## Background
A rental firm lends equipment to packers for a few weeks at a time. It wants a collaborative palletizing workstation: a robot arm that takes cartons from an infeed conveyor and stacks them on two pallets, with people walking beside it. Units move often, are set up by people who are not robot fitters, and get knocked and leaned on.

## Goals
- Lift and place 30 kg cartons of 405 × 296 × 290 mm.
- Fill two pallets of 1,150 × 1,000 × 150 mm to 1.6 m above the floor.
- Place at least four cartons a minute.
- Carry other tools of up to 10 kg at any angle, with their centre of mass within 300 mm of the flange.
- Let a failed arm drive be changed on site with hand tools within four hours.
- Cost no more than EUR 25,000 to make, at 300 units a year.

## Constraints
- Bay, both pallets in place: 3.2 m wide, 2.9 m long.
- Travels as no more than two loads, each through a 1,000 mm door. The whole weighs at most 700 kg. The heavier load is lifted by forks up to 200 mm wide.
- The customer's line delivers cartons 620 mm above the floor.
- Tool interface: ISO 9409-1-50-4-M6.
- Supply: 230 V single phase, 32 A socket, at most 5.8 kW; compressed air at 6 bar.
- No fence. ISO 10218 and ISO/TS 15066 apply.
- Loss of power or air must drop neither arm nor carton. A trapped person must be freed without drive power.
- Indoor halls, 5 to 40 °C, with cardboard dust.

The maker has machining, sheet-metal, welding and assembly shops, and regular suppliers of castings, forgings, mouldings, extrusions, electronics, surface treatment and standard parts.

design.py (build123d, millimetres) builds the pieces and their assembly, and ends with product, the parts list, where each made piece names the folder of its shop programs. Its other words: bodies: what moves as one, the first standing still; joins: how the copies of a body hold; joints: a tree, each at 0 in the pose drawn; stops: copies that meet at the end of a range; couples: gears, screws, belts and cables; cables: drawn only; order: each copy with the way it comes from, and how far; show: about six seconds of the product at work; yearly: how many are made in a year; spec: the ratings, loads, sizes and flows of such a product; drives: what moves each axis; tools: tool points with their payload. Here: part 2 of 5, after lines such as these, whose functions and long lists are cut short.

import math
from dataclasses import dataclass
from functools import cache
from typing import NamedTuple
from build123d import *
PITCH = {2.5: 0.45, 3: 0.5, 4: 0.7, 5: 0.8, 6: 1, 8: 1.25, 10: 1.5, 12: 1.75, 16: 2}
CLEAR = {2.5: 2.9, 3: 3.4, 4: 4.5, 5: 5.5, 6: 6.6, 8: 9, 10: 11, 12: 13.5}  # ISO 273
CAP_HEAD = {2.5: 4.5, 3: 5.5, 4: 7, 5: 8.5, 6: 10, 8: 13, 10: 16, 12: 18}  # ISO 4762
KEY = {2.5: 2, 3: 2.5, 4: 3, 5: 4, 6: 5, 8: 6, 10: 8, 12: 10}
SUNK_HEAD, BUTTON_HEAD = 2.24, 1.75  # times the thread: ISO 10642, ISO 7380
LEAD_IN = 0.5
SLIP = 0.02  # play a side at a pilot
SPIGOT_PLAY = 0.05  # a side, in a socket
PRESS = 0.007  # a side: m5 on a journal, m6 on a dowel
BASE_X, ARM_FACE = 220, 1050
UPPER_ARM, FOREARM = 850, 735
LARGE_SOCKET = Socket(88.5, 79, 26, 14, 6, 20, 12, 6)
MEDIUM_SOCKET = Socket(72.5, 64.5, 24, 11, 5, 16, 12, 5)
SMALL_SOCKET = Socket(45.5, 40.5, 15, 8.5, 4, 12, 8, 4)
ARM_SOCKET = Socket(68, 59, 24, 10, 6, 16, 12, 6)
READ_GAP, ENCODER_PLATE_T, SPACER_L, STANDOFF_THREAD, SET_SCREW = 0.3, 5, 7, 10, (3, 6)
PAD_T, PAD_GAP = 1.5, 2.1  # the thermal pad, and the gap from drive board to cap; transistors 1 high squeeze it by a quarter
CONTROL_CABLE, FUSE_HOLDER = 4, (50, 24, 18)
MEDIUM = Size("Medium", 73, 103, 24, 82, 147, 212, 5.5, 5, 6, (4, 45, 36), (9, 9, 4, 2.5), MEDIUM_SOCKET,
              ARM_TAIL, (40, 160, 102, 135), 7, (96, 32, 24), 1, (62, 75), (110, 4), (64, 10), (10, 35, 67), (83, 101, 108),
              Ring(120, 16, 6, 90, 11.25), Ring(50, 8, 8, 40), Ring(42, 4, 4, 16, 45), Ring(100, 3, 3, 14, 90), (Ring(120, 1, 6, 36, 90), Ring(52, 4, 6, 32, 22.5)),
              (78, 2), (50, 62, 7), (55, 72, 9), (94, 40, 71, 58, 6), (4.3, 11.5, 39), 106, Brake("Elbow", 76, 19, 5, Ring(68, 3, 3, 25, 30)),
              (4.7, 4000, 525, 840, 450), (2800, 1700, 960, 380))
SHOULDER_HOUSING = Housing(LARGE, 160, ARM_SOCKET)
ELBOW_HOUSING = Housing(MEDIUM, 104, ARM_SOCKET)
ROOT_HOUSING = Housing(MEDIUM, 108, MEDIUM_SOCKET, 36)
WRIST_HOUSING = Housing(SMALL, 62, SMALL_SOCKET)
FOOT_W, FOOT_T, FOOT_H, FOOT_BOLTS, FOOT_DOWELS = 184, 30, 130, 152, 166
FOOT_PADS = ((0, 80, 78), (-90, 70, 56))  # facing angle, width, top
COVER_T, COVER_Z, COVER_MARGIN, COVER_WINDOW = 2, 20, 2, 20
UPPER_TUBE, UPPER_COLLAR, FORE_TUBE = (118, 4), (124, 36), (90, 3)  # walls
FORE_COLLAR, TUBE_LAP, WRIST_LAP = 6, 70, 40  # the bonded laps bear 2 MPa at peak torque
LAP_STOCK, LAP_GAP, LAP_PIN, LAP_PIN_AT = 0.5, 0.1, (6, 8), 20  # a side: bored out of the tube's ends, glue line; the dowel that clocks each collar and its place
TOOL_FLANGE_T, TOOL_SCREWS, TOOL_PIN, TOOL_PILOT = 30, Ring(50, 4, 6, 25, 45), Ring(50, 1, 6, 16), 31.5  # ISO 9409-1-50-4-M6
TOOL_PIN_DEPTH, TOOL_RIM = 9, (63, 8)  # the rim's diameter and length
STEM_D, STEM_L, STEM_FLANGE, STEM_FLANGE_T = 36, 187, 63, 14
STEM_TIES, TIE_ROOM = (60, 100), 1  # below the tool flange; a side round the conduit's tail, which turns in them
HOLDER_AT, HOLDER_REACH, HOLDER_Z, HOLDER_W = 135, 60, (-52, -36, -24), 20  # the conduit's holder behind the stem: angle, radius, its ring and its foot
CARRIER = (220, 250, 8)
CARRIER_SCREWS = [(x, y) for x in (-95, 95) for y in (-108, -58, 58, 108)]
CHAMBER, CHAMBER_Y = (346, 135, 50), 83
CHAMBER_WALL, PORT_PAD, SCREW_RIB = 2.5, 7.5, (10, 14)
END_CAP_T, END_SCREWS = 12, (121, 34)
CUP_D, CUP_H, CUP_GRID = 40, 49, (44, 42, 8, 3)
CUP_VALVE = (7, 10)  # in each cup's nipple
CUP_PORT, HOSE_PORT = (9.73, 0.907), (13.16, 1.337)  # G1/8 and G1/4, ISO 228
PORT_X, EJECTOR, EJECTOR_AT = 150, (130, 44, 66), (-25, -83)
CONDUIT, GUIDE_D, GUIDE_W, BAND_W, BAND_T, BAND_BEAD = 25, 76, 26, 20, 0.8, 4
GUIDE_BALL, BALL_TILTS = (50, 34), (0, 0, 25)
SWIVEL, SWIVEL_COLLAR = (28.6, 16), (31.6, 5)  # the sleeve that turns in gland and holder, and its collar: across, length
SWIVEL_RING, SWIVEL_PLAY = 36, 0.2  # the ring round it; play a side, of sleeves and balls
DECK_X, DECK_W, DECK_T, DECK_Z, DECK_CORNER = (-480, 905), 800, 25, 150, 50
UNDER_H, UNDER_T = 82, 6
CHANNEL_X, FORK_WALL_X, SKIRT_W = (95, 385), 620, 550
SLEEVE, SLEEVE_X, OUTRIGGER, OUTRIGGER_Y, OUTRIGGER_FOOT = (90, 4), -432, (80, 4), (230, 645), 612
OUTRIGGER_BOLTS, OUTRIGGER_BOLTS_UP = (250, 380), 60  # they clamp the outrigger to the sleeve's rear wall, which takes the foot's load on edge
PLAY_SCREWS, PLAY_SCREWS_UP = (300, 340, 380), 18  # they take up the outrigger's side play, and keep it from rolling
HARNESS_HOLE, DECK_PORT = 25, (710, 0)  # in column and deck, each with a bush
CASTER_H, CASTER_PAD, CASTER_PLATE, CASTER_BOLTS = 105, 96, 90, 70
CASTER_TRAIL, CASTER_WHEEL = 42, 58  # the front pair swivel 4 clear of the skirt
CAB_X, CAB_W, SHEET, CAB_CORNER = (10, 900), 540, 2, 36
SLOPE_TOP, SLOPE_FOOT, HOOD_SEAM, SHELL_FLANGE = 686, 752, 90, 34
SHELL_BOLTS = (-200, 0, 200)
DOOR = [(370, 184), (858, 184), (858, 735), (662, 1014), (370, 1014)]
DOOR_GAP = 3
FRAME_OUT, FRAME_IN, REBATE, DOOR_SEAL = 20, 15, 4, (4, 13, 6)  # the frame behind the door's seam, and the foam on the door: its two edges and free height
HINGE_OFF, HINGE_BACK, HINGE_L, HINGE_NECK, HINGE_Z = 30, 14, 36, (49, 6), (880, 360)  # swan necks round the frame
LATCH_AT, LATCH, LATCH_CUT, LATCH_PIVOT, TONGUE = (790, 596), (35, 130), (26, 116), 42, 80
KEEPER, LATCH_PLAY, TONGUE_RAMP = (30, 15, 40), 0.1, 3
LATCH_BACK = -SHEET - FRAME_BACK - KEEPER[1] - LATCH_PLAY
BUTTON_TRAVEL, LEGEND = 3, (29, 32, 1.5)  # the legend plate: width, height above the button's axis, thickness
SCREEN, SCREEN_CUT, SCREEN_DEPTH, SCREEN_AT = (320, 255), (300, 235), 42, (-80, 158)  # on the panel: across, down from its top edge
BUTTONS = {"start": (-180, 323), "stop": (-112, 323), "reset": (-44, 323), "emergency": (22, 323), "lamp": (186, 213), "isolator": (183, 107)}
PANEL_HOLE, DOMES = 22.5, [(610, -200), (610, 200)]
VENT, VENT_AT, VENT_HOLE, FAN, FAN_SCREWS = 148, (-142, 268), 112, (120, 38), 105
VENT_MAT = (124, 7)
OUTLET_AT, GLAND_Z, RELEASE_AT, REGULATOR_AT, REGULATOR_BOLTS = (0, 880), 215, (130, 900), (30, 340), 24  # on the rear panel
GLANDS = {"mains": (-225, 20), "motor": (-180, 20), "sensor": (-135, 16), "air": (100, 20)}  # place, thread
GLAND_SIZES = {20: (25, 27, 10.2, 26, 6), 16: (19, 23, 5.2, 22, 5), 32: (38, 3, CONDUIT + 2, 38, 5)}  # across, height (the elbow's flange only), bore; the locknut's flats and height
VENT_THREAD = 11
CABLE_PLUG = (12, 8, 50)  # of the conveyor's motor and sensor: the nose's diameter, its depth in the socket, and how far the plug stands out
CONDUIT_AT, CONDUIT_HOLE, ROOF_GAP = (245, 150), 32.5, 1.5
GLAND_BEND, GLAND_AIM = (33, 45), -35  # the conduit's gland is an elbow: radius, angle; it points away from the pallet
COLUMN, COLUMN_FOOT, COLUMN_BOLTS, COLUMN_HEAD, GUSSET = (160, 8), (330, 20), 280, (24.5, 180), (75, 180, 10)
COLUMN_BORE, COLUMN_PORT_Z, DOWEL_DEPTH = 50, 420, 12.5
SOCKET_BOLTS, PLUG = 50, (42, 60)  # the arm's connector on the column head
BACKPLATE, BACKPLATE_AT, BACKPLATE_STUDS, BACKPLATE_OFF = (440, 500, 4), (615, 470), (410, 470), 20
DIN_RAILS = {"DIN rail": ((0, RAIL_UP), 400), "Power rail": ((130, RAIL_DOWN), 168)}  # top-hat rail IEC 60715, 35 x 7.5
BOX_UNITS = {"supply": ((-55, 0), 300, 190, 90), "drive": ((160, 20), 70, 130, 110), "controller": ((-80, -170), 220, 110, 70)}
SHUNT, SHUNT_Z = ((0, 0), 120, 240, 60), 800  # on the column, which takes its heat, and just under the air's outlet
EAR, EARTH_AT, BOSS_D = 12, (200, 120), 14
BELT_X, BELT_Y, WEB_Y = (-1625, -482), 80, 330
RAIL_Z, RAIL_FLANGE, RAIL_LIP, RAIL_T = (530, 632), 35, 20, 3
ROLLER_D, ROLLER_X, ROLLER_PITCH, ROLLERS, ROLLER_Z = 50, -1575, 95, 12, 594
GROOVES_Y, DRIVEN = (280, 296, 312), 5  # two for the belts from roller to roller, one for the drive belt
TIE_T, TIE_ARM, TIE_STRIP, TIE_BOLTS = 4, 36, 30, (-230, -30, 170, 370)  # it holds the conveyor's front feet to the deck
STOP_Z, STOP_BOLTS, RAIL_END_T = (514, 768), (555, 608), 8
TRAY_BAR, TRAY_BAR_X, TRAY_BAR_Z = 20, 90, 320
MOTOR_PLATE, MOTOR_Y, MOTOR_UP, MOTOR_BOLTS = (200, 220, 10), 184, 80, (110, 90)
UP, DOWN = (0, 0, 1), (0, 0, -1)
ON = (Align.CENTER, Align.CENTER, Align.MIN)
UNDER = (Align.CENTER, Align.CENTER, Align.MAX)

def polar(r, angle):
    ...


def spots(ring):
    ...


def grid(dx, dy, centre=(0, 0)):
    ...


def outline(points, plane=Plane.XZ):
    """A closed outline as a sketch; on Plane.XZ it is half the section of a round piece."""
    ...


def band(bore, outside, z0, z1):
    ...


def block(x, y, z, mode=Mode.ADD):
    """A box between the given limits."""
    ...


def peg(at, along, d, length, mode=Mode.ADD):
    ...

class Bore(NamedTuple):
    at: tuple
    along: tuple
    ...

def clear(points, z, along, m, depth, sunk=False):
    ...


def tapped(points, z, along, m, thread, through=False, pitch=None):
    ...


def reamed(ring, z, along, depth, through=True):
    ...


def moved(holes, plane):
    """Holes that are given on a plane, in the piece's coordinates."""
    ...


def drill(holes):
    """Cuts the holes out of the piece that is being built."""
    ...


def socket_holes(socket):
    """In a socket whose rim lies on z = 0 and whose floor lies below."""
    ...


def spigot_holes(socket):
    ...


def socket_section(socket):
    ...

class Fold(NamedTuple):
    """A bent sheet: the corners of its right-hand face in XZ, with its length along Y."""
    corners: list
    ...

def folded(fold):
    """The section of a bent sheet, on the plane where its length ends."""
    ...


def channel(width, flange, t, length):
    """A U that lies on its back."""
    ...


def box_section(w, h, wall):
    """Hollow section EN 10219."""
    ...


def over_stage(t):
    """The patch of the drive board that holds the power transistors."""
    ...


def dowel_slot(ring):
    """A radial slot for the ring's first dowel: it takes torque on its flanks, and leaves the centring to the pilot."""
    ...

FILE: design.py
def make_standoff(length):
    with BuildPart() as part:
        with BuildSketch():
            RegularPolygon(2.75, 6, major_radius=False)
        extrude(amount=length)
        peg((0, 0, 0), DOWN, 3, 6)
        peg((0, 0, length), DOWN, 3, STANDOFF_THREAD, Mode.SUBTRACT)
    return part.part


def make_spacer():
    with BuildPart() as part:
        revolve(outline(band(3.2, 6, 0, SPACER_L)), Axis.Z)
    return part.part


def make_thermal_pad(t):
    with BuildPart() as part:
        extrude(over_stage(t), amount=PAD_T)
    return part.part


def make_fuse_holder():
    with BuildPart() as part:
        Box(*FUSE_HOLDER, align=ON)
        chamfer(part.edges().group_by(Axis.Z)[-1], 2)
    return part.part


def make_arm_socket():
    """It hangs in the column head's bore by its flange."""
    with BuildPart() as part:
        with BuildSketch():
            RectangleRounded(SOCKET_BOLTS + 10, SOCKET_BOLTS + 10, 5)
        extrude(amount=3)
        peg((0, 0, -COLUMN_HEAD[0]), UP, COLUMN_BORE - 1, COLUMN_HEAD[0] + 18)
        peg((0, 0, 18), DOWN, PLUG[0] + 0.2, 14, Mode.SUBTRACT)
        drill(clear(grid(SOCKET_BOLTS, SOCKET_BOLTS), 3, DOWN, 4, 3))
    return part.part


def make_arm_plug():
    d, height = PLUG
    with BuildPart() as part:
        revolve(outline([(0, 4), (d / 2, 4), (d / 2, 18), (d / 2 + 5, 18), (d / 2 + 5, 32, 1), (d / 2 - 2, 32), (d / 2 - 2, height - 10), (14, height), (0, height)]), Axis.Z)
    return part.part


# ================================================================ standard parts
@cache
def make_cap_screw(m, length):
    with BuildPart() as part:
        revolve(outline([(0, -length), (m / 2, -length), (m / 2, 0), (CAP_HEAD[m] / 2, 0), (CAP_HEAD[m] / 2, m, m / 10), (0, m)]), Axis.Z)
        with BuildSketch(Plane.XY.offset(m)):
            RegularPolygon(KEY[m] / 2, 6, major_radius=False)
        extrude(amount=-0.55 * m, mode=Mode.SUBTRACT)
    return part.part


@cache
def make_sunk_screw(m, length):
    with BuildPart() as part:
        revolve(outline([(0, -length), (m / 2, -length), (m / 2, (1 - SUNK_HEAD) * m / 2), (SUNK_HEAD * m / 2, 0), (0, 0)]), Axis.Z)
        with BuildSketch():
            RegularPolygon(m / 3, 6, major_radius=False)
        extrude(amount=-0.36 * m, mode=Mode.SUBTRACT)
    return part.part


@cache
def make_button_screw(m, length):
    head = BUTTON_HEAD * m / 2
    with BuildPart() as part:
        revolve(outline([(0, -length), (m / 2, -length), (m / 2, 0), (head, 0), (head, 0.1 * m), (0.75 * head, 0.38 * m), (0.45 * head, 0.55 * m), (0, 0.55 * m)]), Axis.Z)
        with BuildSketch(Plane.XY.offset(0.55 * m)):
            RegularPolygon(m / 3, 6, major_radius=False)
        extrude(amount=-0.35 * m, mode=Mode.SUBTRACT)
    return part.part


def make_set_screw(m, length):
    with BuildPart() as part:
        Cylinder(m / 2, length, align=UNDER)
    return part.part


def make_nut(m, across, height):
    with BuildPart() as part:
        with BuildSketch():
            RegularPolygon(across / 2, 6, major_radius=False)
            Circle(m / 2, mode=Mode.SUBTRACT)
        extrude(amount=height)
    return part.part


def make_dowel(d, length, pull=False):
    """A pull dowel has a tapped end, by which it is drawn when a joint is changed."""
    with BuildPart() as part:
        revolve(outline([(0, 0), (d / 2 + PRESS, 0, d / 12), (d / 2 + PRESS, length, d / 12), (0, length)]), Axis.Z)
        if pull:
            peg((0, 0, length), DOWN, d / 2, 1.2 * d, Mode.SUBTRACT)
    return part.part


# ================================================================ foot, links and tool flange
@cache
def foot_level(pads):
    """The foot's outline where these pads stand on its barrel."""
    with BuildSketch() as sketch:
        Circle(LARGE_SOCKET.outer)
        for angle, width, _ in pads:
            with Locations(Rot(0, 0, angle)):
                Rectangle(FOOT_W / 2, width, align=(Align.MIN, Align.CENTER))
        roots = [v for v in sketch.vertices() if pads and abs(Vector(v).length - LARGE_SOCKET.outer) < 0.01 and min(abs(v.X), abs(v.Y)) > 1]
        if roots:
            fillet(roots, 10.5)
    return sketch.sketch


def pad_plane(pad):
    angle, _, top = pad
    return Plane((*polar(FOOT_W / 2, angle), (COVER_Z + top - COVER_MARGIN) / 2), x_dir=(*polar(1, angle + 90), 0), z_dir=(*polar(1, angle), 0))


def cover_size(pad):
    return pad[1] - 2 * COVER_MARGIN, pad[2] - COVER_MARGIN - COVER_Z


def cover_spots(pad):
    return grid(*(v - 9 for v in cover_size(pad)))


def foot_dowels():
    return [(-FOOT_DOWELS / 2, 0), (0, FOOT_DOWELS / 2)]


def foot_base_holes():
    return clear(grid(FOOT_BOLTS, FOOT_BOLTS), 0, UP, 12, FOOT_T) + [Bore((*p, 0), UP, 8, 14, False, ream=True) for p in foot_dowels()]


def foot_side_holes():
    window = Bore((0, 0, 0), DOWN, COVER_WINDOW, 20)
    return moved(socket_holes(LARGE_SOCKET), Plane.XY.offset(FOOT_H)) + [h for pad in FOOT_PADS for h in moved([window, *tapped(cover_spots(pad), 0, DOWN, 3, 8)], pad_plane(pad))]


def make_foot():
    with BuildPart() as part:
        with BuildSketch():
            RectangleRounded(FOOT_W, FOOT_W, 4)
        extrude(amount=FOOT_T)
        for pads, top in ((FOOT_PADS, FOOT_PADS[1][2]), (FOOT_PADS[:1], FOOT_PADS[0][2]), ((), FOOT_H)):
            extrude(foot_level(pads), amount=top)
        peg((0, 0, 0), UP, 2 * LARGE_SOCKET.r - 10, FOOT_H, Mode.SUBTRACT)
        revolve(Pos(0, 0, FOOT_H) * outline(socket_section(LARGE_SOCKET)), Axis.Z, mode=Mode.SUBTRACT)
        drill(foot_base_holes() + foot_side_holes())
    return part.part


def make_foot_cover(pad):
    with BuildPart() as part:
        with BuildSketch():
            RectangleRounded(*cover_size(pad), 2)
        extrude(amount=COVER_T)
        drill(clear(cover_spots(pad), 0, UP, 3, COVER_T))
    return part.part


def make_cover_gasket(pad):
    with BuildPart() as part:
        with BuildSketch():
            RectangleRounded(*(v - 1 for v in cover_size(pad)), 2)
            Circle(COVER_WINDOW / 2, mode=Mode.SUBTRACT)
        extrude(amount=1)
        drill(clear(cover_spots(pad), 0, UP, 3, 1))
    return part.part


def lap_bore(tube):
    return tube[0] / 2 - tube[1] + LAP_STOCK


def collar_bore(socket, tube):
    return min(socket.r - socket.rim, math.floor(lap_bore(tube) - LAP_GAP) - 5)


def collar_section(socket, outside, length, tube, reach):
    """A spigot below z = 0, a ring above it, and a lap that is bonded into the tube."""
    lap, rim, web, bore = lap_bore(tube) - LAP_GAP, socket.r - socket.rim, socket.depth / 3, collar_bore(socket, tube)
    return [(rim, 0.2 - socket.depth), (socket.r - SPIGOT_PLAY, 0.2 - socket.depth, LEAD_IN), (socket.r - SPIGOT_PLAY, 0), (outside / 2, 0), (outside / 2, length, 0.4),
            (lap, length), (lap, length + reach, 1), (bore, length + reach), *([(bore, -web), (rim, -web)] if bore < rim else [])]


UPPER_ARM_COLLAR = (ARM_SOCKET, *UPPER_COLLAR, UPPER_TUBE, TUBE_LAP)
ROOT_COLLAR = (MEDIUM_SOCKET, 2 * MEDIUM_SOCKET.r + 6, FORE_COLLAR / 2, FORE_TUBE, TUBE_LAP)
WRIST_COLLAR = (SMALL_SOCKET, 2 * SMALL_SOCKET.outer, FORE_COLLAR, FORE_TUBE, WRIST_LAP)
UPPER_TUBE_L = UPPER_ARM - SHOULDER_HOUSING.branch - ELBOW_HOUSING.branch - 2 * UPPER_COLLAR[1]
FORE_TUBE_AT = MEDIUM.branch_z + ROOT_HOUSING.nose + ROOT_COLLAR[2]
FORE_TUBE_L = FOREARM - FORE_TUBE_AT - WRIST_HOUSING.branch - WRIST_COLLAR[2]
UPPER_LINK, FORE_LINK = (UPPER_TUBE, UPPER_TUBE_L, (TUBE_LAP, TUBE_LAP)), (FORE_TUBE, FORE_TUBE_L, (TUBE_LAP, WRIST_LAP))


def pin_way(tube):
    """The dowels lie on the side of each link that faces the other link: +1 or -1 along X."""
    return 1 if tube is UPPER_TUBE else -1


def lap_pin(tube, z, outside, bore):
    """A dowel's hole through a tube or a lap, between two radii."""
    way = pin_way(tube)
    return Bore((way * outside, 0, z), (-way, 0, 0), LAP_PIN[0], outside - bore + 0.5, ream=True)


def collar_holes(collar):
    """The index pin's hole and the dowel's are made in one jig, so that the link's two axes come out parallel."""
    socket, _, length, tube, _ = collar
    return spigot_holes(socket) + [lap_pin(tube, length + LAP_PIN_AT, lap_bore(tube), collar_bore(socket, tube))]


def make_collar(collar):
    with BuildPart() as part:
        revolve(outline(collar_section(*collar)), Axis.Z)
        drill(collar_holes(collar))
    return part.part


def link_tube_holes(tube, length):
    return [lap_pin(tube, z, tube[0] / 2, lap_bore(tube)) for z in (LAP_PIN_AT, length - LAP_PIN_AT)]


def make_link_tube(tube, length, laps):
    """Both ends are bored for their collars."""
    r, bore, lap, (low, high) = tube[0] / 2, tube[0] / 2 - tube[1], lap_bore(tube), (v + 1 for v in laps)
    with BuildPart() as part:
        revolve(outline([(lap, 0, LEAD_IN), (r, 0), (r, length), (lap, length, LEAD_IN), (lap, length - high), (bore, length - high), (bore, low), (lap, low)]), Axis.Z)
        drill(link_tube_holes(tube, length))
    return part.part


def tool_flange_section():
    k, (rim, length) = SMALL_SOCKET, TOOL_RIM
    return [(TOOL_PILOT / 2, -TOOL_FLANGE_T, LEAD_IN), (rim / 2, -TOOL_FLANGE_T, LEAD_IN), (rim / 2, length - TOOL_FLANGE_T), (k.outer, length - TOOL_FLANGE_T, 1), (k.outer, 0), (k.r, 0, LEAD_IN), (k.r, -k.depth), (TOOL_PILOT / 2, -k.depth)]


def tool_flange_holes():
    depth = TOOL_FLANGE_T - SMALL_SOCKET.depth
    return tapped(spots(TOOL_SCREWS), -TOOL_FLANGE_T, UP, 6, depth, through=True) + reamed(TOOL_PIN, -TOOL_FLANGE_T, UP, TOOL_PIN_DEPTH, False)


def make_tool_flange():
    with BuildPart() as part:
        revolve(outline(tool_flange_section()), Axis.Z)
        drill(tool_flange_holes() + socket_holes(SMALL_SOCKET))
    return part.part


def make_conduit_guide(d):
    """A ring with a ball seat on a saddle; d is the link that it sits on, round Z. The two halves that shut round the ball are one piece"""
    with BuildPart() as part:
        with Locations((guide_offset(d), 0, 0)):
            Cylinder(GUIDE_D / 2, GUIDE_W)
            chamfer(part.edges().filter_by(GeomType.CIRCLE), 2)
        block((d / 2 - 4, d / 2 + 22), (-20, 20), (BAND_BEAD - BAND_W / 2, BAND_W / 2 - BAND_BEAD))
        Cylinder(d / 2 + BAND_T, 2 * GUIDE_W, mode=Mode.SUBTRACT)
        with Locations((guide_offset(d), 0, 0)):
            Sphere(GUIDE_BALL[0] / 2 + SWIVEL_PLAY, mode=Mode.SUBTRACT)
    return part.part


def make_guide_ball():
    """It turns and tilts in its guide, and its rib lies in a corrugation, so the conduit can't slide through. Rib and split are left out"""
    d, length = GUIDE_BALL
    with BuildPart() as part:
        Sphere(d / 2)
        Cylinder(d, length, mode=Mode.INTERSECT)
        Cylinder(CONDUIT / 2, length, mode=Mode.SUBTRACT)
    return part.part


def swivel_section(bore, play=0):
    """The sleeve at an end of the conduit or, with play, its seat; the collar lies on the lower flank of its groove."""
    (d, length), (collar, width) = SWIVEL, SWIVEL_COLLAR
    r, rim, low, high = d / 2 + play, collar / 2 + play, (length - width) / 2, (length + width) / 2 + 2 * play
    return [(bore / 2, 0), (r, 0), (r, low), (rim, low), (rim, high), (r, high), (r, length), (bore / 2, length)]


def swivel_seat(plane):
    """Adds the ring for a swivel to the piece that is being built."""
    peg(plane.origin, plane.z_dir, SWIVEL_RING, SWIVEL[1])
    revolve(plane.location * outline(swivel_section(0, SWIVEL_PLAY)), Axis(plane.origin, plane.z_dir), mode=Mode.SUBTRACT)


def make_swivel():
    """It turns without end, its rib grips a corrugation, and its collar takes the conduit's pull. Rib and split are left out"""
    with BuildPart() as part:
        revolve(outline(swivel_section(CONDUIT)), Axis.Z)
    return part.part


def guide_offset(d):
    return d / 2 + GUIDE_D / 2 + 3


def make_band_clamp(d):
    with BuildPart() as part:
        Cylinder(d / 2 + BAND_T, BAND_W)
        with Locations(*[(0, 0, side * (BAND_W - BAND_BEAD) / 2) for side in (-1, 1)]):
            Cylinder(d / 2 + 2.5 * BAND_T, BAND_BEAD)
        with Locations(Rot(0, 0, 175) * Pos(d / 2 + 6, 0, 0)):
            Box(12, 22, 14)
            Cylinder(4, 44, rotation=(90, 0, 0))
        Cylinder(d / 2, BAND_W, mode=Mode.SUBTRACT)
    return part.part


# ================================================================ gripper; z = 0 is the tool flange's face
def stem_section():
    r, flange, pilot, bore = STEM_D / 2, STEM_FLANGE / 2, TOOL_PILOT / 2 - SLIP, 9
    return [(bore, -STEM_L - 4), (pilot, -STEM_L - 4, LEAD_IN), (pilot, -STEM_L), (flange, -STEM_L, LEAD_IN), (flange, STEM_FLANGE_T - STEM_L), (r, STEM_FLANGE_T - STEM_L),
            (r, -STEM_FLANGE_T), (flange, -STEM_FLANGE_T), (flange, 0, LEAD_IN), (pilot, 0), (pilot, 4, LEAD_IN), (bore, 4)]


def stem_foot_screws():
    """They lie in the gap between the chambers."""
    return grid(*polar(TOOL_SCREWS.pcd, 20))


def stem_holes():
    return (clear(spots(TOOL_SCREWS), 0, DOWN, 6, STEM_FLANGE_T)
            + tapped(stem_foot_screws(), -STEM_L, UP, 6, STEM_FLANGE_T, through=True) + [Bore((*p, -STEM_L), UP, 8, STEM_FLANGE_T) for p in spots(TOOL_SCREWS)])  # the last: ways for the driver


def holder_screw():
    """The plane on which the head of the holder's screw bears."""
    return Plane((*polar(STEM_D / 2 + 5, HOLDER_AT), sum(HOLDER_Z[1:]) / 2), x_dir=UP, z_dir=(*polar(1, HOLDER_AT), 0))


def stem_side_holes():
    return moved(tapped([(0, 0)], -5, DOWN, 5, 9.5, through=True), holder_screw())


def make_stem():
    with BuildPart() as part:
        revolve(outline(stem_section()), Axis.Z)
        extrude(dowel_slot(TOOL_PIN), amount=-TOOL_PIN_DEPTH, mode=Mode.SUBTRACT)
        drill(stem_holes() + stem_side_holes())
    return part.part


def ejector_spots():
    return [(EJECTOR_AT[0] + side * (EJECTOR[0] / 2 - 6), EJECTOR_AT[1]) for side in (-1, 1)]


def carrier_holes():
    t = CARRIER[2]
    return clear(stem_foot_screws(), t, DOWN, 6, t) + clear(CARRIER_SCREWS, t, DOWN, 5, t) + tapped(ejector_spots(), t, DOWN, 4, t, through=True)


def make_carrier():
    with BuildPart() as part:
        with BuildSketch():
            RectangleRounded(*CARRIER[:2], 10)
            Circle(TOOL_PILOT / 2, mode=Mode.SUBTRACT)
        extrude(amount=CARRIER[2])
        drill(carrier_holes())
    return part.part


def chamber_screws():
    return [(x, y - CHAMBER_Y) for x, y in CARRIER_SCREWS if y > 0]

def chamber_section():
    """An extrusion with pads for the ports, and with ribs and corners in which the screws end blind."""
    _, w, h = CHAMBER
    with BuildSketch() as sketch:
        RectangleRounded(w, h, 3)
        with BuildSketch(mode=Mode.SUBTRACT) as hollow:
            Rectangle(w - 2 * CHAMBER_WALL, h - 2 * CHAMBER_WALL)
            with Locations(*grid(w, h)):
                Rectangle(24, 26, mode=Mode.SUBTRACT)
            with Locations(*[(y, h / 2) for _, y in chamber_screws()[:2]]):
                Rectangle(SCREW_RIB[0], 2 * SCREW_RIB[1], mode=Mode.SUBTRACT)
            with Locations((0, h / 2)):
                Rectangle(20, 2 * PORT_PAD, mode=Mode.SUBTRACT)
            with Locations(*[(y, -h / 2) for _, y in cup_spots()[:CUP_GRID[3]]]):
                Rectangle(16, 2 * PORT_PAD, mode=Mode.SUBTRACT)
            fillet(hollow.vertices(), 1.5)
    return sketch.sketch


def cup_spots():
    dx, dy, along, across = CUP_GRID
    return [((i - (along - 1) / 2) * dx, (j - (across - 1) / 2) * dy) for i in range(along) for j in range(across)]


def chamber_holes():
    length, _, h = CHAMBER
    ends = [Plane((side * length / 2, 0, 0), x_dir=(0, 1, 0), z_dir=(side, 0, 0)) for side in (1, -1)]
    return (tapped(cup_spots(), -h / 2, UP, CUP_PORT[0], PORT_PAD, True, CUP_PORT[1]) + tapped([(-PORT_X, 0), (PORT_X, 0)], h / 2, DOWN, HOSE_PORT[0], PORT_PAD, True, HOSE_PORT[1])
            + tapped(chamber_screws(), h / 2, DOWN, 5, 9.5) + [k for end in ends for k in moved(tapped(grid(*END_SCREWS), 0, DOWN, 4, 16), end)])


def make_chamber():
    with BuildPart() as part:
        extrude(Plane.YZ * chamber_section(), amount=CHAMBER[0] / 2, both=True)
        drill(chamber_holes())
    return part.part


def end_cap_holes():
    return clear(grid(*END_SCREWS), END_CAP_T - 1, DOWN, 4, END_CAP_T - 1)


def make_end_cap():
    with BuildPart() as part:
        with BuildSketch():
            RectangleRounded(*CHAMBER[1:], 3)
        extrude(amount=END_CAP_T - 1)
        drill(end_cap_holes())
    return part.part


def make_end_gasket():
    with BuildPart() as part:
        extrude(chamber_section(), amount=1)
        drill(clear(grid(*END_SCREWS), 1, DOWN, 4, 1))
    return part.part


def make_cup():
    """Bellows of two and a half folds on a G1/8 nipple."""
    r, nipple, valve, low = CUP_D / 2, CUP_PORT[0] / 2, CUP_VALVE[0] / 2, PORT_PAD - CUP_VALVE[1]
    folds = [(6.4, -12), (r - 1.6, -19), (11, -25), (r - 1.6, -32), (11, -38), (r, -CUP_H + 1)]
    with BuildPart() as part:
        revolve(outline([(valve, PORT_PAD), (nipple, PORT_PAD), (nipple, 0), (7.5, 0), (7.5, -5), (6.4, -5), *folds, (r, -CUP_H), *[(x - 2, z) for x, z in folds[::-1]], (2, -12), (2, low), (valve, low)]), Axis.Z)
    return part.part


def make_cup_valve():
    """It shuts when its cup is not covered, so the other cups keep their vacuum. Its flap is left out"""
    with BuildPart() as part:
        revolve(outline(band(4, CUP_VALVE[0], PORT_PAD - CUP_VALVE[1], PORT_PAD)), Axis.Z)
    return part.part


def make_fitting():
    with BuildPart() as part:
        revolve(outline([(3.75, -7), (HOSE_PORT[0] / 2, -7), (HOSE_PORT[0] / 2, 0), (8.5, 0), (8.5, 21), (7, 21), (7, 22.5), (8.4, 22.5), (8.4, 24), (5, 24), (5, 3), (3.75, 3)]), Axis.Z)
    return part.part


ELBOW_MOUTH = (27, 16.5)  # reach, height


def make_elbow_fitting():
    """Its mouth looks toward +X."""
    reach, height = ELBOW_MOUTH
    with BuildPart() as part:
        revolve(outline([(0, -7), (HOSE_PORT[0] / 2, -7), (HOSE_PORT[0] / 2, 0), (8.5, 0), (8.5, 5.5), (7, 5.5), (7, height), (0, height)]), Axis.Z)
        peg((-9, 0, height), (1, 0, 0), 18, reach + 6)
        peg((0, 0, height), (1, 0, 0), 15, reach)
        peg((0, 0, -7), UP, 8, height + 7, Mode.SUBTRACT)
        peg((-5, 0, height), (1, 0, 0), 10, reach + 5, Mode.SUBTRACT)
    return part.part


def make_ejector():
    """Multi-stage ejector with its two valves, vacuum switch and silencer."""
    length, w, h = EJECTOR
    with BuildPart() as part:
        block((-length / 2, length / 2), (-w / 2, w / 2), (0, 6))
        block((12 - length / 2, length / 2 - 12), (-w / 2, w / 2), (6, h - 18))
        for side in (-1, 1):
            block((-20, 40), (side * 2, side * 18), (h - 18, h))
            peg((15, -w / 2 - 8, h / 2 - 6 + side * 11), (0, 1, 0), 16, w + 16)
        block((-50, -24), (-14, 14), (h - 18, h - 4))
        drill(clear([(6 - length / 2, 0), (length / 2 - 6, 0)], 6, DOWN, 4, 6))
    return part.part


def make_cable_tie():
    """It goes round the stem and the conduit, which lies toward +X."""
    eye = CONDUIT / 2 + TIE_ROOM
    leave = math.degrees(math.acos((STEM_D / 2 - eye) / HOLDER_REACH))
    with BuildPart() as part:
        with BuildSketch():
            for more, mode in ((1.2, Mode.ADD), (0, Mode.SUBTRACT)):
                with BuildSketch(mode=mode):
                    with BuildLine():
                        for side in (1, -1):
                            Line(polar(STEM_D / 2 + more, side * leave), Vector(HOLDER_REACH, 0) + polar(eye + more, side * leave))
                        CenterArc((0, 0), STEM_D / 2 + more, leave, 360 - 2 * leave)
                        CenterArc((HOLDER_REACH, 0), eye + more, -leave, 2 * leave)
                    make_face()
        extrude(amount=4.8)
        block((HOLDER_REACH + eye + 0.6, HOLDER_REACH + eye + 6), (-3.5, 3.5), (-1, 5.8))
    return part.part


def make_conduit_holder():
    """A saddle on the stem, and a ring in which the conduit's swivel turns."""
    low, ring, top = HOLDER_Z
    with BuildPart() as part:
        with BuildSketch(Plane.XY.offset(low)):
            with Locations(Rot(0, 0, HOLDER_AT)):
                Rectangle(HOLDER_REACH, HOLDER_W, align=(Align.MIN, Align.CENTER))
        extrude(amount=ring - low)
        swivel_seat(Plane((*polar(HOLDER_REACH, HOLDER_AT), low)))
        with BuildSketch(Plane.XY.offset(ring)):
            with Locations(Rot(0, 0, HOLDER_AT)):
                Rectangle(STEM_D / 2 + 5, HOLDER_W, align=(Align.MIN, Align.CENTER))
        extrude(amount=top - ring)
        peg((0, 0, low), UP, STEM_D, top - low, Mode.SUBTRACT)
        drill(moved(clear([(0, 0)], 0, DOWN, 5, 8), holder_screw()))
    return part.part


# ================================================================ base
def column_bolts():
    return [(x, y) for x in (-COLUMN_BOLTS / 2, COLUMN_BOLTS / 2) for y in (-COLUMN_BOLTS / 2, -COLUMN_BOLTS / 6, COLUMN_BOLTS / 6, COLUMN_BOLTS / 2)]


def shell_bolts():
    return [(x, y) for x in (CAB_X[0] + SHELL_FLANGE - 13, CAB_X[1] - SHELL_FLANGE + 13) for y in SHELL_BOLTS]


def deck_holes():
    return (tapped([(BASE_X + x, y) for x, y in column_bolts()], DECK_T, DOWN, 12, DECK_T, through=True) + clear(shell_bolts(), 0, UP, 8, DECK_T, sunk=True)
            + [Bore((*DECK_PORT, DECK_T), DOWN, HARNESS_HOLE, DECK_T)] + tapped([(DECK_X[0], y) for y in TIE_BOLTS], DECK_T / 2, (1, 0, 0), 8, 15))


def make_deck():
    with BuildPart() as part:
        with BuildSketch() as sketch:
            with Locations((sum(DECK_X) / 2, 0)):
                Rectangle(DECK_X[1] - DECK_X[0], DECK_W)
            fillet(sketch.vertices().group_by(Axis.X)[-1], DECK_CORNER)
            fillet(sketch.vertices().group_by(Axis.X)[0], 5)
        extrude(amount=DECK_T)
        drill(deck_holes())
    return part.part


CROSS_CHANNEL = channel(CHANNEL_X[1] - CHANNEL_X[0], UNDER_H, UNDER_T, DECK_W - 2 * UNDER_T - 4)
SKIRT = channel(SKIRT_W, CAB_X[1] - FORK_WALL_X - UNDER_T, UNDER_T, UNDER_H)
SENSOR_X = 190  # of the pallet sensors behind the skirt's face


def make_cross_channel():
    with BuildPart() as part:
        extrude(folded(CROSS_CHANNEL), amount=CROSS_CHANNEL.length)
    return part.part


def make_channel_end():
    with BuildPart() as part:
        with BuildSketch() as sketch:
            Rectangle(CHANNEL_X[1] - CHANNEL_X[0], UNDER_H, align=(Align.CENTER, Align.MIN))
            fillet(sketch.vertices().group_by(Axis.Y)[0], 2 * UNDER_T)
        extrude(amount=UNDER_T)
    return part.part


def make_fork_wall():
    with BuildPart() as part:
        with BuildSketch():
            Rectangle(DECK_W - 4, UNDER_H, align=(Align.CENTER, Align.MIN))
            with Locations((0, UNDER_H / 2)):
                Circle(12, mode=Mode.SUBTRACT)
        extrude(amount=UNDER_T)
    return part.part


def make_skirt():
    with BuildPart() as part:
        extrude(folded(SKIRT), amount=SKIRT.length)
        peg((-SKIRT_W, 0, SENSOR_X), (1, 0, 0), PANEL_HOLE, 2 * SKIRT_W, Mode.SUBTRACT)
    return part.part


def caster_pad_holes():
    t = DECK_Z - DECK_T - CASTER_H
    return tapped(grid(CASTER_BOLTS, CASTER_BOLTS), 0, UP, 8, t, through=True)


def make_caster_pad():
    with BuildPart() as part:
        with BuildSketch():
            RectangleRounded(CASTER_PAD, CASTER_PAD, 4)
        extrude(amount=DECK_Z - DECK_T - CASTER_H)
        drill(caster_pad_holes())
    return part.part


def make_caster():
    """The body of a levelling caster."""
    with BuildPart() as part:
        with BuildSketch(Plane.XY.offset(CASTER_H)):
            RectangleRounded(CASTER_PLATE, CASTER_PLATE, 8)
        extrude(amount=-7)
        revolve(outline([(0, 14), (38, 14, 3), (38, 32), (32, 44), (29, 88), (24, 90), (24, CASTER_H - 7), (0, CASTER_H - 7)]), Axis.Z)
        block((0, CASTER_TRAIL + 14), (-21, 21), (22, 72))
        block((CASTER_TRAIL - CASTER_WHEEL / 2 - 1, CASTER_TRAIL + 22), (-15, 15), (0, 66), Mode.SUBTRACT)
        block((-40, 10), (-19, 19), (52, 76), Mode.SUBTRACT)
        block((-18, 10), (-40, 40), (52, 76), Mode.SUBTRACT)
        drill(clear(grid(CASTER_BOLTS, CASTER_BOLTS), CASTER_H, DOWN, 8, 7))
    return part.part


def make_caster_wheel():
    with BuildPart() as part:
        peg((CASTER_TRAIL, -13, 33), (0, 1, 0), CASTER_WHEEL, 26)
        fillet(part.edges().filter_by(GeomType.CIRCLE), 5)
        peg((CASTER_TRAIL, -15, 33), (0, 1, 0), 12, 30)
    return part.part


def make_caster_foot():
    with BuildPart() as part:
        revolve(outline([(0, 0), (26, 0, 2), (26, 14), (0, 14)]), Axis.Z)
        block((CASTER_TRAIL - CASTER_WHEEL / 2 - 2, 30), (-30, 30), (0, 14), Mode.SUBTRACT)
    return part.part


def make_caster_thumbwheel():
    with BuildPart() as part:
        with BuildSketch(Plane.XY.offset(52)):
            with Locations((-12, 0)):
                RegularPolygon(21, 12)
            Rectangle(80, 37, mode=Mode.INTERSECT)
        extrude(amount=18)
    return part.part


def sleeve_holes():
    """Along Z, with its underside toward -Y."""
    half, wall = SLEEVE[0] / 2, SLEEVE[1]
    return ([Bore((-half, OUTRIGGER_BOLTS_UP - half, side * z), (1, 0, 0), CLEAR[12], wall) for side in (1, -1) for z in OUTRIGGER_BOLTS]
            + [Bore((half, PLAY_SCREWS_UP - half, side * z), (-1, 0, 0), 4 - PITCH[4], wall, True, 4, wall) for side in (1, -1) for z in PLAY_SCREWS])


def make_outrigger_sleeve():
    with BuildPart() as part:
        extrude(box_section(SLEEVE[0], *SLEEVE), amount=DECK_W / 2 - 2, both=True)
        drill(sleeve_holes())
    return part.part


def outrigger_holes():
    """Both side walls are drilled, so that one tube serves either end of the sleeve."""
    w, wall = OUTRIGGER
    level = OUTRIGGER_BOLTS_UP - SLEEVE[1] - w / 2
    return [Bore((side * w / 2, level, z), (-side, 0, 0), CLEAR[12], wall) for side in (1, -1) for z in OUTRIGGER_BOLTS] + [Bore((0, -w / 2, OUTRIGGER_FOOT), (0, 1, 0), 17.5, wall)]


def make_outrigger():
    with BuildPart() as part:
        extrude(Pos(0, 0, OUTRIGGER_Y[0]) * box_section(OUTRIGGER[0], *OUTRIGGER), amount=OUTRIGGER_Y[1] - OUTRIGGER_Y[0])
        drill(outrigger_holes())
    return part.part


def make_outrigger_end():
    with BuildPart() as part:
        with BuildSketch():
            RectangleRounded(OUTRIGGER[0], OUTRIGGER[0], 2 * OUTRIGGER[1])
        extrude(amount=3)
    return part.part


def make_levelling_foot(base, height):
    with BuildPart() as part:
        revolve(outline([(0, 0), (base / 2, 0), (base / 2, 5), (base / 3, 12), (12, 17), (12, 22), (8, 22), (8, height, 1), (0, height)]), Axis.Z)
    return part.part


# ================================================================ column
COLUMN_Z = (DECK_Z + COLUMN_FOOT[1], ARM_FACE - COLUMN_HEAD[0])


def column_holes():
    shunt = moved(tapped(ear_spots(SHUNT), 0, DOWN, 4, COLUMN[1], through=True), Plane((0, -COLUMN[0] / 2, SHUNT_Z - COLUMN_Z[0]), x_dir=(1, 0, 0), z_dir=(0, -1, 0)))
    return [Bore((COLUMN[0] / 2, 0, COLUMN_PORT_Z - COLUMN_Z[0]), (-1, 0, 0), HARNESS_HOLE, COLUMN[1]), *shunt]


def make_column():
    with BuildPart() as part:
        extrude(box_section(COLUMN[0], *COLUMN), amount=COLUMN_Z[1] - COLUMN_Z[0])
        drill(column_holes())
    return part.part


def column_foot_holes():
    return clear(column_bolts(), COLUMN_FOOT[1], DOWN, 12, COLUMN_FOOT[1])


def make_column_foot():
    with BuildPart() as part:
        with BuildSketch():
            RectangleRounded(COLUMN_FOOT[0], COLUMN_FOOT[0], 10)
        extrude(amount=COLUMN_FOOT[1])
        drill(column_foot_holes())
    return part.part


def column_head_holes():
    t = COLUMN_HEAD[0]
    return (tapped(grid(FOOT_BOLTS, FOOT_BOLTS), t, DOWN, 12, t, through=True) + tapped(grid(SOCKET_BOLTS, SOCKET_BOLTS), t, DOWN, 4, 11)
            + [Bore((*p, t), DOWN, 8, DOWEL_DEPTH, False, ream=True) for p in foot_dowels()])


def make_column_head():
    t, pad = COLUMN_HEAD
    with BuildPart() as part:
        with BuildSketch():
            RectangleRounded(pad, pad, 4)
            Circle(COLUMN_BORE / 2, mode=Mode.SUBTRACT)
        extrude(amount=t)
        drill(column_head_holes())
        with Locations(*[(*p, t - DOWEL_DEPTH) for p in foot_dowels()]):
            Cone(0, 3.9, 2.4, align=UNDER, mode=Mode.SUBTRACT)  # the drill's point
    return part.part


def make_gusset():
    w, h, t = GUSSET
    with BuildPart() as part:
        extrude(outline([(0, 0, 12), (w, 0), (w, 15), (15, h), (0, h)], Plane.XY), amount=t)
    return part.part


# ================================================================ cabinet
SHELL = [(CAB_X[1], DECK_Z), (CAB_X[1], SLOPE_FOOT), (SLOPE_TOP, ARM_FACE - 1), (CAB_X[0], ARM_FACE - 1), (CAB_X[0], DECK_Z)]
HOOD = Fold([(CAB_X[1] - SHELL_FLANGE, DECK_Z), *SHELL[:3], (HOOD_SEAM, ARM_FACE - 1)], SHEET, CAB_W, (3, CAB_CORNER - SHEET, CAB_CORNER - SHEET))
REAR = Fold([(HOOD_SEAM, ARM_FACE - 1), *SHELL[3:], (CAB_X[0] + SHELL_FLANGE, DECK_Z)], SHEET, CAB_W, (CAB_CORNER - SHEET, 3))
PANEL = Plane((SLOPE_TOP, 0, ARM_FACE - 1), x_dir=(0, 1, 0), z_dir=(ARM_FACE - 1 - SLOPE_FOOT, 0, CAB_X[1] - SLOPE_TOP))
ROOF = Plane.XY.offset(ARM_FACE - 1)
FRONT = Plane((CAB_X[1], 0, 0), x_dir=(0, 1, 0), z_dir=(1, 0, 0))
BACK = Plane((CAB_X[0], 0, 0), x_dir=(0, -1, 0), z_dir=(-1, 0, 0))


def on_panel(spot):
    return spot[0], -spot[1]


def vent_sketch(at):
    with BuildSketch() as sketch:
        with Locations(at):
            Circle(VENT_HOLE / 2)
        with Locations(*grid(FAN_SCREWS, FAN_SCREWS, at)):
            Circle(CLEAR[4] / 2)
    return sketch.sketch


def roof_hole():
    with BuildSketch() as sketch:
        RectangleRounded(*[COLUMN_HEAD[1] + 2 * ROOF_GAP] * 2, 4)
    return sketch.sketch


def make_roof_seal():
    """Sealant in the gap between the roof and the column head, up to the foot."""
    with BuildPart() as part:
        with BuildSketch():
            add(roof_hole())
            RectangleRounded(COLUMN_HEAD[1], COLUMN_HEAD[1], 4, mode=Mode.SUBTRACT)
        extrude(amount=SHEET + 1)
    return part.part


def regulator_spots():
    return [(side * REGULATOR_BOLTS / 2, 0) for side in (-1, 1)]


def make_hood():
    """Front, panel and roof. Its edges to the sides are welded and ground square"""
    with BuildPart() as part:
        extrude(folded(HOOD), amount=CAB_W)
        with BuildSketch(PANEL):
            with Locations(on_panel(SCREEN_AT)):
                RectangleRounded(*SCREEN_CUT, 2)
            with Locations(*map(on_panel, BUTTONS.values())):
                Circle(PANEL_HOLE / 2)
        extrude(amount=-SHEET, mode=Mode.SUBTRACT)
        with BuildSketch(ROOF):
            with Locations((BASE_X, 0)):
                add(roof_hole())
            with Locations(*DOMES):
                Circle(PANEL_HOLE / 2)
            with Locations(CONDUIT_AT):
                Circle(CONDUIT_HOLE / 2)
        extrude(amount=-SHEET, mode=Mode.SUBTRACT)
        extrude(FRONT * vent_sketch(VENT_AT), amount=-SHEET, mode=Mode.SUBTRACT)
        drill(clear(shell_bolts()[3:], DECK_Z, UP, 8, SHEET))
    return part.part


def make_rear_panel():
    with BuildPart() as part:
        extrude(folded(REAR), amount=CAB_W)
        extrude(BACK * vent_sketch(OUTLET_AT), amount=-SHEET, mode=Mode.SUBTRACT)
        with BuildSketch(BACK):
            for x, thread_d in GLANDS.values():
                with Locations((x, GLAND_Z)):
                    Circle(thread_d / 2 + 0.2)
            with Locations(RELEASE_AT):
                Circle(PANEL_HOLE / 2)
            with Locations(REGULATOR_AT), Locations(*regulator_spots()):
                Circle(CLEAR[4] / 2)
        extrude(amount=-SHEET, mode=Mode.SUBTRACT)
        drill(clear(shell_bolts()[:3], DECK_Z, UP, 8, SHEET))
    return part.part


def door_sketch(grow):
    with BuildSketch() as sketch:
        Polygon(*DOOR, align=None)
        offset(amount=grow, kind=Kind.INTERSECTION)
        fillet(sketch.vertices(), 1.5)
    return sketch.sketch


def make_side_panel(door):
    with BuildPart() as part:
        with BuildSketch() as sketch:
            Polygon(*SHELL, align=None)
            fillet([v for v in sketch.vertices() if v.Y > DECK_Z + 1], CAB_CORNER)
            if door:
                add(door_sketch(DOOR_GAP / 2), mode=Mode.SUBTRACT)
        extrude(amount=SHEET)
    return part.part


def make_door():
    with BuildPart() as part:
        with BuildSketch():
            add(door_sketch(-DOOR_GAP / 2))
            with Locations(LATCH_AT):
                RectangleRounded(*LATCH_CUT, 1.5, mode=Mode.SUBTRACT)
        extrude(amount=SHEET)
    return part.part


def make_door_ring(outer, inner, t):
    """A band along the door's seam, between two distances from it."""
    with BuildPart() as part:
        with BuildSketch():
            add(door_sketch(outer))
            add(door_sketch(inner), mode=Mode.SUBTRACT)
        extrude(amount=t)
    return part.part


FRAME_SPACER, DOOR_FRAME, DOOR_GASKET = (FRAME_OUT, DOOR_GAP, REBATE), (FRAME_OUT - 2, -FRAME_IN, SHEET), (-DOOR_SEAL[0], -DOOR_SEAL[1], DOOR_SEAL[2])
DOOR_RIB, DOOR_STILE, DOOR_RAIL = channel(50, 18, SHEET, 740), channel(30, 18, SHEET, 500), channel(50, 18, SHEET, 185)


def make_door_rib(fold=DOOR_RIB):
    with BuildPart() as part:
        extrude(folded(fold), amount=fold.length)
    return part.part


def make_keeper():
    with BuildPart() as part:
        Box(KEEPER[0], KEEPER[2], KEEPER[1], align=ON)
    return part.part


def make_hinge_pin(way):
    """The fixed half of a concealed weld-on hinge; the panel's inner face is toward -Y."""
    with BuildPart() as part:
        block((-12, 8), (-HINGE_BACK, 6), (way * 5, way * 27))
        peg((0, 0, way * 5), (0, 0, -way), 10, 5)
        peg((0, 0, 0), (0, 0, -way), 6, HINGE_L - 6)
    return part.part


def make_hinge_barrel(way):
    """Its swan neck reaches round the frame to the door."""
    r, t = HINGE_NECK
    with BuildPart() as part:
        with BuildSketch():
            Circle(r + t)
            Circle(r, mode=Mode.SUBTRACT)
            with Locations((-t / 2, -HINGE_BACK)):
                Rectangle(2 * r, 2 * r, align=(Align.MIN, Align.MIN), mode=Mode.INTERSECT)
            Rectangle(t, r + t / 2, align=(Align.CENTER, Align.MIN))
            with Locations((r, -HINGE_BACK)):
                Rectangle(28, 4, align=(Align.MIN, Align.MIN))
            Circle(6)
            Circle(3.05, mode=Mode.SUBTRACT)
        extrude(amount=-way * HINGE_L)
    return part.part


def latch_holes():
    return tapped([(0, -50)], LATCH_BACK, UP, 4, 8)


def make_latch():
    """Flush swing-handle lock; the door's outer face is z = 0. Its handle, which swings out and turns the tongue, is one with the body"""
    with BuildPart() as part:
        with BuildSketch():
            RectangleRounded(*LATCH, 4)
        extrude(amount=4)
        with BuildSketch():
            RectangleRounded(LATCH_CUT[0] - 0.6, LATCH_CUT[1] - 0.6, 2)
        extrude(amount=LATCH_BACK)
        block((-10, 10), (-28, 54), (4, 7))
        peg((0, LATCH_PIVOT, 7), UP, 20, 2)
        peg((0, -LATCH_PIVOT, 4), UP, 22, 4)
        peg((0, LATCH_PIVOT, LATCH_BACK), UP, 10.1, 16, Mode.SUBTRACT)
        drill(latch_holes())
    return part.part


def make_latch_tongue():
    """Its ramped edges draw the door onto the gasket."""
    z = LATCH_BACK - TONGUE_RAMP
    with BuildPart() as part:
        with BuildSketch(Plane.XY.offset(z)) as sketch:
            with Locations((TONGUE / 2 - 5, LATCH_PIVOT)):
                SlotCenterToCenter(TONGUE - 10, 20)
        extrude(amount=-2)
        extrude(sketch.sketch, amount=TONGUE_RAMP, taper=65)
        peg((0, LATCH_PIVOT, z), UP, 10, 15 + TONGUE_RAMP)
    return part.part


def make_latch_strap():
    """Holds the lock from behind the door."""
    w, back = LATCH_CUT[0] / 2, LATCH_BACK
    with BuildPart() as part:
        block((-w - 5, w + 5), (-58, -42), (back - 2, -SHEET))
        block((0.3 - w, w - 0.3), (-60, -40), (back, 0), Mode.SUBTRACT)
        drill(clear([(0, -50)], back, DOWN, 4, 2))
    return part.part


# ================================================================ controls; the panel's face is z = 0
def control_section(head, depth):
    """A head on a body with an M22 x 1 thread."""
    return [(0, -depth), (9, -depth), (9, -18), (11, -18), (11, 0), *head]


def make_push_button():
    with BuildPart() as part:
        revolve(outline(control_section([(14.5, 0), (14.5, 10, 1), (12, 10), (12, 4 - BUTTON_TRAVEL), (0, 4 - BUTTON_TRAVEL)], 45)), Axis.Z)
        with BuildSketch():
            Rectangle(*LEGEND[:2], align=(Align.CENTER, Align.MIN))
            Circle(13, mode=Mode.SUBTRACT)
        extrude(amount=LEGEND[2])
    return part.part


def make_button_cap(foot=4):
    with BuildPart() as part:
        revolve(outline([(0, foot), (11.9, foot), (11.9, 13, 1), (0, 13)]), Axis.Z)
    return part.part


def make_mushroom():
    with BuildPart() as part:
        revolve(outline([(0, 4), (11.9, 4), (11.9, 18), (20, 27), (20, 36, 2), (10, 38), (0, 38.5)]), Axis.Z)
    return part.part


def make_isolator():
    with BuildPart() as part:
        revolve(outline(control_section([(0, 0)], 60)), Axis.Z)
        with BuildSketch():
            RectangleRounded(64, 64, 4)
        extrude(amount=9)
        peg((0, 0, 9), DOWN, 8.1, 14, Mode.SUBTRACT)
    return part.part


def make_isolator_knob():
    with BuildPart() as part:
        peg((0, 0, 9), UP, 52, 16)
        peg((0, 0, 9), DOWN, 8, 14)
        with BuildSketch(Plane.XY.offset(25)):
            SlotOverall(60, 14, rotation=90)
        extrude(amount=17, taper=5)
    return part.part


def make_dome_base():
    with BuildPart() as part:
        revolve(outline(control_section([(25, 0), (25, 12), (0, 12)], 26)), Axis.Z)
    return part.part


def make_dome():
    with BuildPart() as part:
        with Locations((0, 0, 12)):
            Sphere(23.5, arc_size1=0, align=ON)
    return part.part


def make_gland(thread):
    """Tightened on its cable. Body, seal and dome nut are one round piece"""
    across, height, bore, *_ = GLAND_SIZES[thread]
    with BuildPart() as part:
        revolve(outline([(thread / 2 - 2.5, -8), (thread / 2, -8), (thread / 2, 0), (across / 2, 0), (across / 2, height - 6), (bore / 2 + 2, height), (bore / 2, height), (bore / 2, 8), (thread / 2 - 2.5, 8)]), Axis.Z)
    return part.part


def make_panel_socket(thread):
    """For a cable that is unplugged when the conveyor travels."""
    across, (nose, depth, _) = GLAND_SIZES[thread][0], CABLE_PLUG
    with BuildPart() as part:
        revolve(outline([(0, -8), (thread / 2, -8), (thread / 2, 0), (across / 2, 0), (across / 2, 5), (nose / 2 + 0.1, 5), (nose / 2 + 0.1, 5 - depth), (0, 5 - depth)]), Axis.Z)
    return part.part


def make_cable_plug():
    """Its nose stands on the socket's floor. Plug and screw collar are one round piece"""
    nose, depth, end = CABLE_PLUG
    with BuildPart() as part:
        revolve(outline([(0, 5 - depth), (nose / 2, 5 - depth), (nose / 2, 6), (10, 6), (10, 22, 1), (8.5, 22), (8.5, end, 1), (0, end)]), Axis.Z)
    return part.part


GLAND_SEAT = Pos(GLAND_BEND[0], 0, GLAND_SIZES[32][1]) * Rot(0, GLAND_BEND[1], 0) * Pos(-GLAND_BEND[0], 0, 0)


def make_conduit_gland(thread):
    """An elbow toward +X, in whose mouth the conduit's swivel turns."""
    (across, flange, bore, *_), (radius, angle) = GLAND_SIZES[thread], GLAND_BEND
    with BuildPart() as part:
        revolve(outline([(bore / 2, -8), (thread / 2, -8), (thread / 2, 0), (across / 2, 0), (across / 2, flange), (bore / 2, flange)]), Axis.Z)
        with BuildSketch(Plane.XY.offset(flange)):
            Circle(thread / 2)
            Circle(bore / 2, mode=Mode.SUBTRACT)
        revolve(axis=Axis((radius, 0, flange), (0, 1, 0)), revolution_arc=angle)
        swivel_seat(Plane(GLAND_SEAT))
    return part.part


def make_sensor():
    with BuildPart() as part:
        revolve(outline(control_section([(13, 0), (13, 4, 1), (0, 4)], 50)), Axis.Z)
    return part.part


def screen_holes():
    return tapped(grid(200, SCREEN_CUT[1] - 20), -SCREEN_DEPTH, UP, 4, 8)


def make_touchscreen():
    with BuildPart() as part:
        with BuildSketch():
            RectangleRounded(*SCREEN, 6)
        extrude(amount=7)
        block((8 - SCREEN[0] / 2, SCREEN[0] / 2 - 8), (8 - SCREEN[1] / 2, SCREEN[1] / 2 - 8), (5, 7), Mode.SUBTRACT)
        with BuildSketch():
            RectangleRounded(SCREEN_CUT[0] - 1, SCREEN_CUT[1] - 1, 3)
        extrude(amount=-SCREEN_DEPTH)
        drill(screen_holes())
    return part.part


def make_screen_glass():
    with BuildPart() as part:
        block((8 - SCREEN[0] / 2, SCREEN[0] / 2 - 8), (8 - SCREEN[1] / 2, SCREEN[1] / 2 - 8), (5, 7))
        block((-125, 125), (-92, 92), (5, 7), Mode.SUBTRACT)
    return part.part


def make_display():
    with BuildPart() as part:
        block((-125, 125), (-92, 92), (5, 7))
    return part.part


def make_screen_clamp():
    with BuildPart() as part:
        block((-8, 8), (-8, 18), (-SCREEN_DEPTH - 3, -SCREEN_DEPTH))
        block((-8, 8), (13, 18), (-SCREEN_DEPTH, -SHEET))
        drill(clear([(0, 0)], -SCREEN_DEPTH, DOWN, 4, 3))
    return part.part


def make_vent():
    """Louvred grille, with a recess for its filter mat."""
    with BuildPart() as part:
        with BuildSketch():
            RectangleRounded(VENT, VENT, 6)
        extrude(amount=13, taper=8)
        Cylinder(VENT_MAT[0] / 2, VENT_MAT[1], align=ON, mode=Mode.SUBTRACT)
        with Locations(*[Pos(0, (k - 5) * 11.5, 11) * Rot(-50, 0, 0) for k in range(11)]):
            Box(VENT - 24, 14, 5, mode=Mode.SUBTRACT)
        with Locations(*[(*p, 0) for p in grid(FAN_SCREWS, FAN_SCREWS)]):
            Cylinder(4.5, VENT_THREAD + 1.5, align=ON)
            Cylinder(2, VENT_THREAD, align=ON, mode=Mode.SUBTRACT)
    return part.part


def make_filter_mat():
    with BuildPart() as part:
        Cylinder(VENT_MAT[0] / 2, VENT_MAT[1], align=ON)
    return part.part


def regulator_holes():
    return tapped(regulator_spots(), 0, UP, 4, 9)


def make_air_regulator():
    """It hangs outside the rear panel: knob above, bowl with its drain below, ports toward both sides."""
    with BuildPart() as part:
        block((-20, 20), (-20, 20), (0, 44))
        peg((0, 20, 24), (0, 1, 0), 30, 42)
        peg((0, -20, 24), (0, -1, 0), 34, 60)
        peg((0, -80, 24), (0, -1, 0), 10, 12)
        peg((-32, 0, 24), (1, 0, 0), 17, 64)
        drill(regulator_holes())
    return part.part


def make_fan():
    side, depth = FAN
    with BuildPart() as part:
        with BuildSketch():
            RectangleRounded(side, side, 5)
            Circle(side / 2 - 3, mode=Mode.SUBTRACT)
            Circle(24)
        extrude(amount=-depth)
        with PolarLocations(40, 7):
            with Locations(Pos(0, 0, -depth / 2) * Rot(40, 0, 0)):
                Box(36, 26, 1.5)
        drill(clear(grid(FAN_SCREWS, FAN_SCREWS), 0, DOWN, 4, depth))
    return part.part


# ================================================================ electrics on the backplate
def ear_spots(unit):
    (x, y), w, h, _ = unit
    return [(x, y + side * (h + EAR) / 2) for side in (-1, 1)] if h > w else [(x + side * (w + EAR) / 2, y) for side in (-1, 1)]


def rail_spots(rail):
    (x, y), length = rail
    return [(x + side * (length / 2 - 6), y) for side in (-1, 1)]


def backplate_holes():
    return tapped([EARTH_AT] + [p for rail in DIN_RAILS.values() for p in rail_spots(rail)] + [p for unit in BOX_UNITS.values() for p in ear_spots(unit)], BACKPLATE[2], DOWN, 4, BACKPLATE[2], through=True)


def make_backplate():
    with BuildPart() as part:
        with BuildSketch():
            RectangleRounded(*BACKPLATE[:2], 5)
        extrude(amount=BACKPLATE[2])
        drill(clear(grid(*BACKPLATE_STUDS), 0, UP, 6, BACKPLATE[2]) + backplate_holes())
    return part.part


def make_mains_plug():
    """IEC 60309 plug; it lies on its flat, with its cord toward +X."""
    with BuildPart() as part:
        peg((0, 0, 24), (-1, 0, 0), 22, 20)
        peg((-20, 0, 24), (-1, 0, 0), 58, 80)
        peg((-100, 0, 24), (-1, 0, 0), 46, 45)
        peg((-145, 0, 24), (1, 0, 0), 42, 40, Mode.SUBTRACT)
        for angle in (30, 150, 270):
            y, z = polar(12, angle)
            peg((-105, y, 24 + z), (-1, 0, 0), 6, 34)
        split(bisect_by=Plane.XY, keep=Keep.TOP)
    return part.part


def make_earth_stud(shank):
    """With its toothed washer, ring lug and nut; one without a shank is welded on."""
    with BuildPart() as part:
        revolve(outline([*([(0, -shank), (2, -shank), (2, 0)] if shank else [(0, 0)]), (4.5, 0), (4.5, 2), (3.5, 2), (3.5, 5), (2, 5), (2, 8), (0, 8)]), Axis.Z)
        block((-2, 2), (0, 12), (1, 2))
    return part.part

def make_weld_boss(length):
    with BuildPart() as part:
        Cylinder(BOSS_D / 2, length, align=ON)
        peg((0, 0, length), DOWN, 6, 14, Mode.SUBTRACT)
    return part.part


def make_din_rail(rail):
    half = [(12.5, 1), (12.5, 7.5), (17.5, 7.5), (17.5, 6.5), (13.5, 6.5), (13.5, 0)]
    with BuildPart() as part:
        extrude(outline(half + [(-y, z) for y, z in half[::-1]], Plane.YZ), amount=rail[1] / 2, both=True)
        drill(clear(rail_spots(((0, 0), rail[1])), 1, DOWN, 4, 1))
    return part.part


def make_rail_unit(unit):
    """A device that clips on the rail, with a terminal shelf above and below."""
    _, w, h, depth = unit
    with BuildPart() as part:
        block((-w / 2, w / 2), (-h / 2, h / 2), (4, depth - 14))
        block((-w / 2, w / 2), (14 - h / 2, h / 2 - 14), (depth - 14, depth))
        block((-w / 2, w / 2), (-17.5, 17.5), (6.45, 7.5), Mode.SUBTRACT)
        block((-w / 2, w / 2), (-17, 17), (4, 7.5), Mode.SUBTRACT)
        block((-w / 2, w / 2), (-21, -19), (4, 26), Mode.SUBTRACT)
        block((-w / 2, w / 2), (-17.5, -16), (6.45, 26), Mode.SUBTRACT)
    return part.part


def make_box_unit(unit):
    """A cased device on two ears, with its terminal strip."""
    (x, y), w, h, depth = unit
    ears = [(a - x, b - y) for a, b in ear_spots(unit)]
    with BuildPart() as part:
        Box(w, h, depth, align=ON)
        with Locations(*ears):
            Box(EAR, EAR, 2, align=ON)
        block((6 - w / 2, w / 2 - 6), (h / 2 - 18, h / 2 - 4), (depth, depth + 10))
        drill(clear(ears, 2, DOWN, 4, 2))
    return part.part


# ================================================================ conveyor
RAIL_H, RAIL_MID = RAIL_Z[1] - RAIL_Z[0], sum(RAIL_Z) / 2
RAIL_X, RAIL_LENGTH = (BELT_X[0] + BELT_X[1] - RAIL_END_T) / 2, BELT_X[1] - RAIL_END_T - BELT_X[0]
ROLLERS_X = [ROLLER_X + k * ROLLER_PITCH for k in range(ROLLERS)]
COVER_X = (ROLLERS_X[0] + ROLLERS_X[-1]) / 2
MOTOR_X, MOTOR_Z = ROLLERS_X[DRIVEN], TRAY_BAR_Z + TRAY_BAR / 2 + MOTOR_PLATE[2] + MOTOR_UP
LEG_BOLT_Y, POST_BOLTS_Z = WEB_Y + RAIL_FLANGE / 2, (RAIL_Z[0] + RAIL_LIP - 7, RAIL_Z[1] - RAIL_LIP + 7)
SIDE_RAIL = Fold([(RAIL_LIP - RAIL_H / 2, RAIL_FLANGE), (-RAIL_H / 2, RAIL_FLANGE), (-RAIL_H / 2, 0), (RAIL_H / 2, 0), (RAIL_H / 2, RAIL_FLANGE), (RAIL_H / 2 - RAIL_LIP, RAIL_FLANGE)],
                 RAIL_T, RAIL_LENGTH, (RAIL_T,) * 4)


def rail_plane(side):
    """A rail's web lies on its z = 0, its x is upright and its y runs along the conveyor."""
    return Plane((RAIL_X, BELT_Y + side * WEB_Y, RAIL_MID), x_dir=UP, z_dir=(0, side, 0))
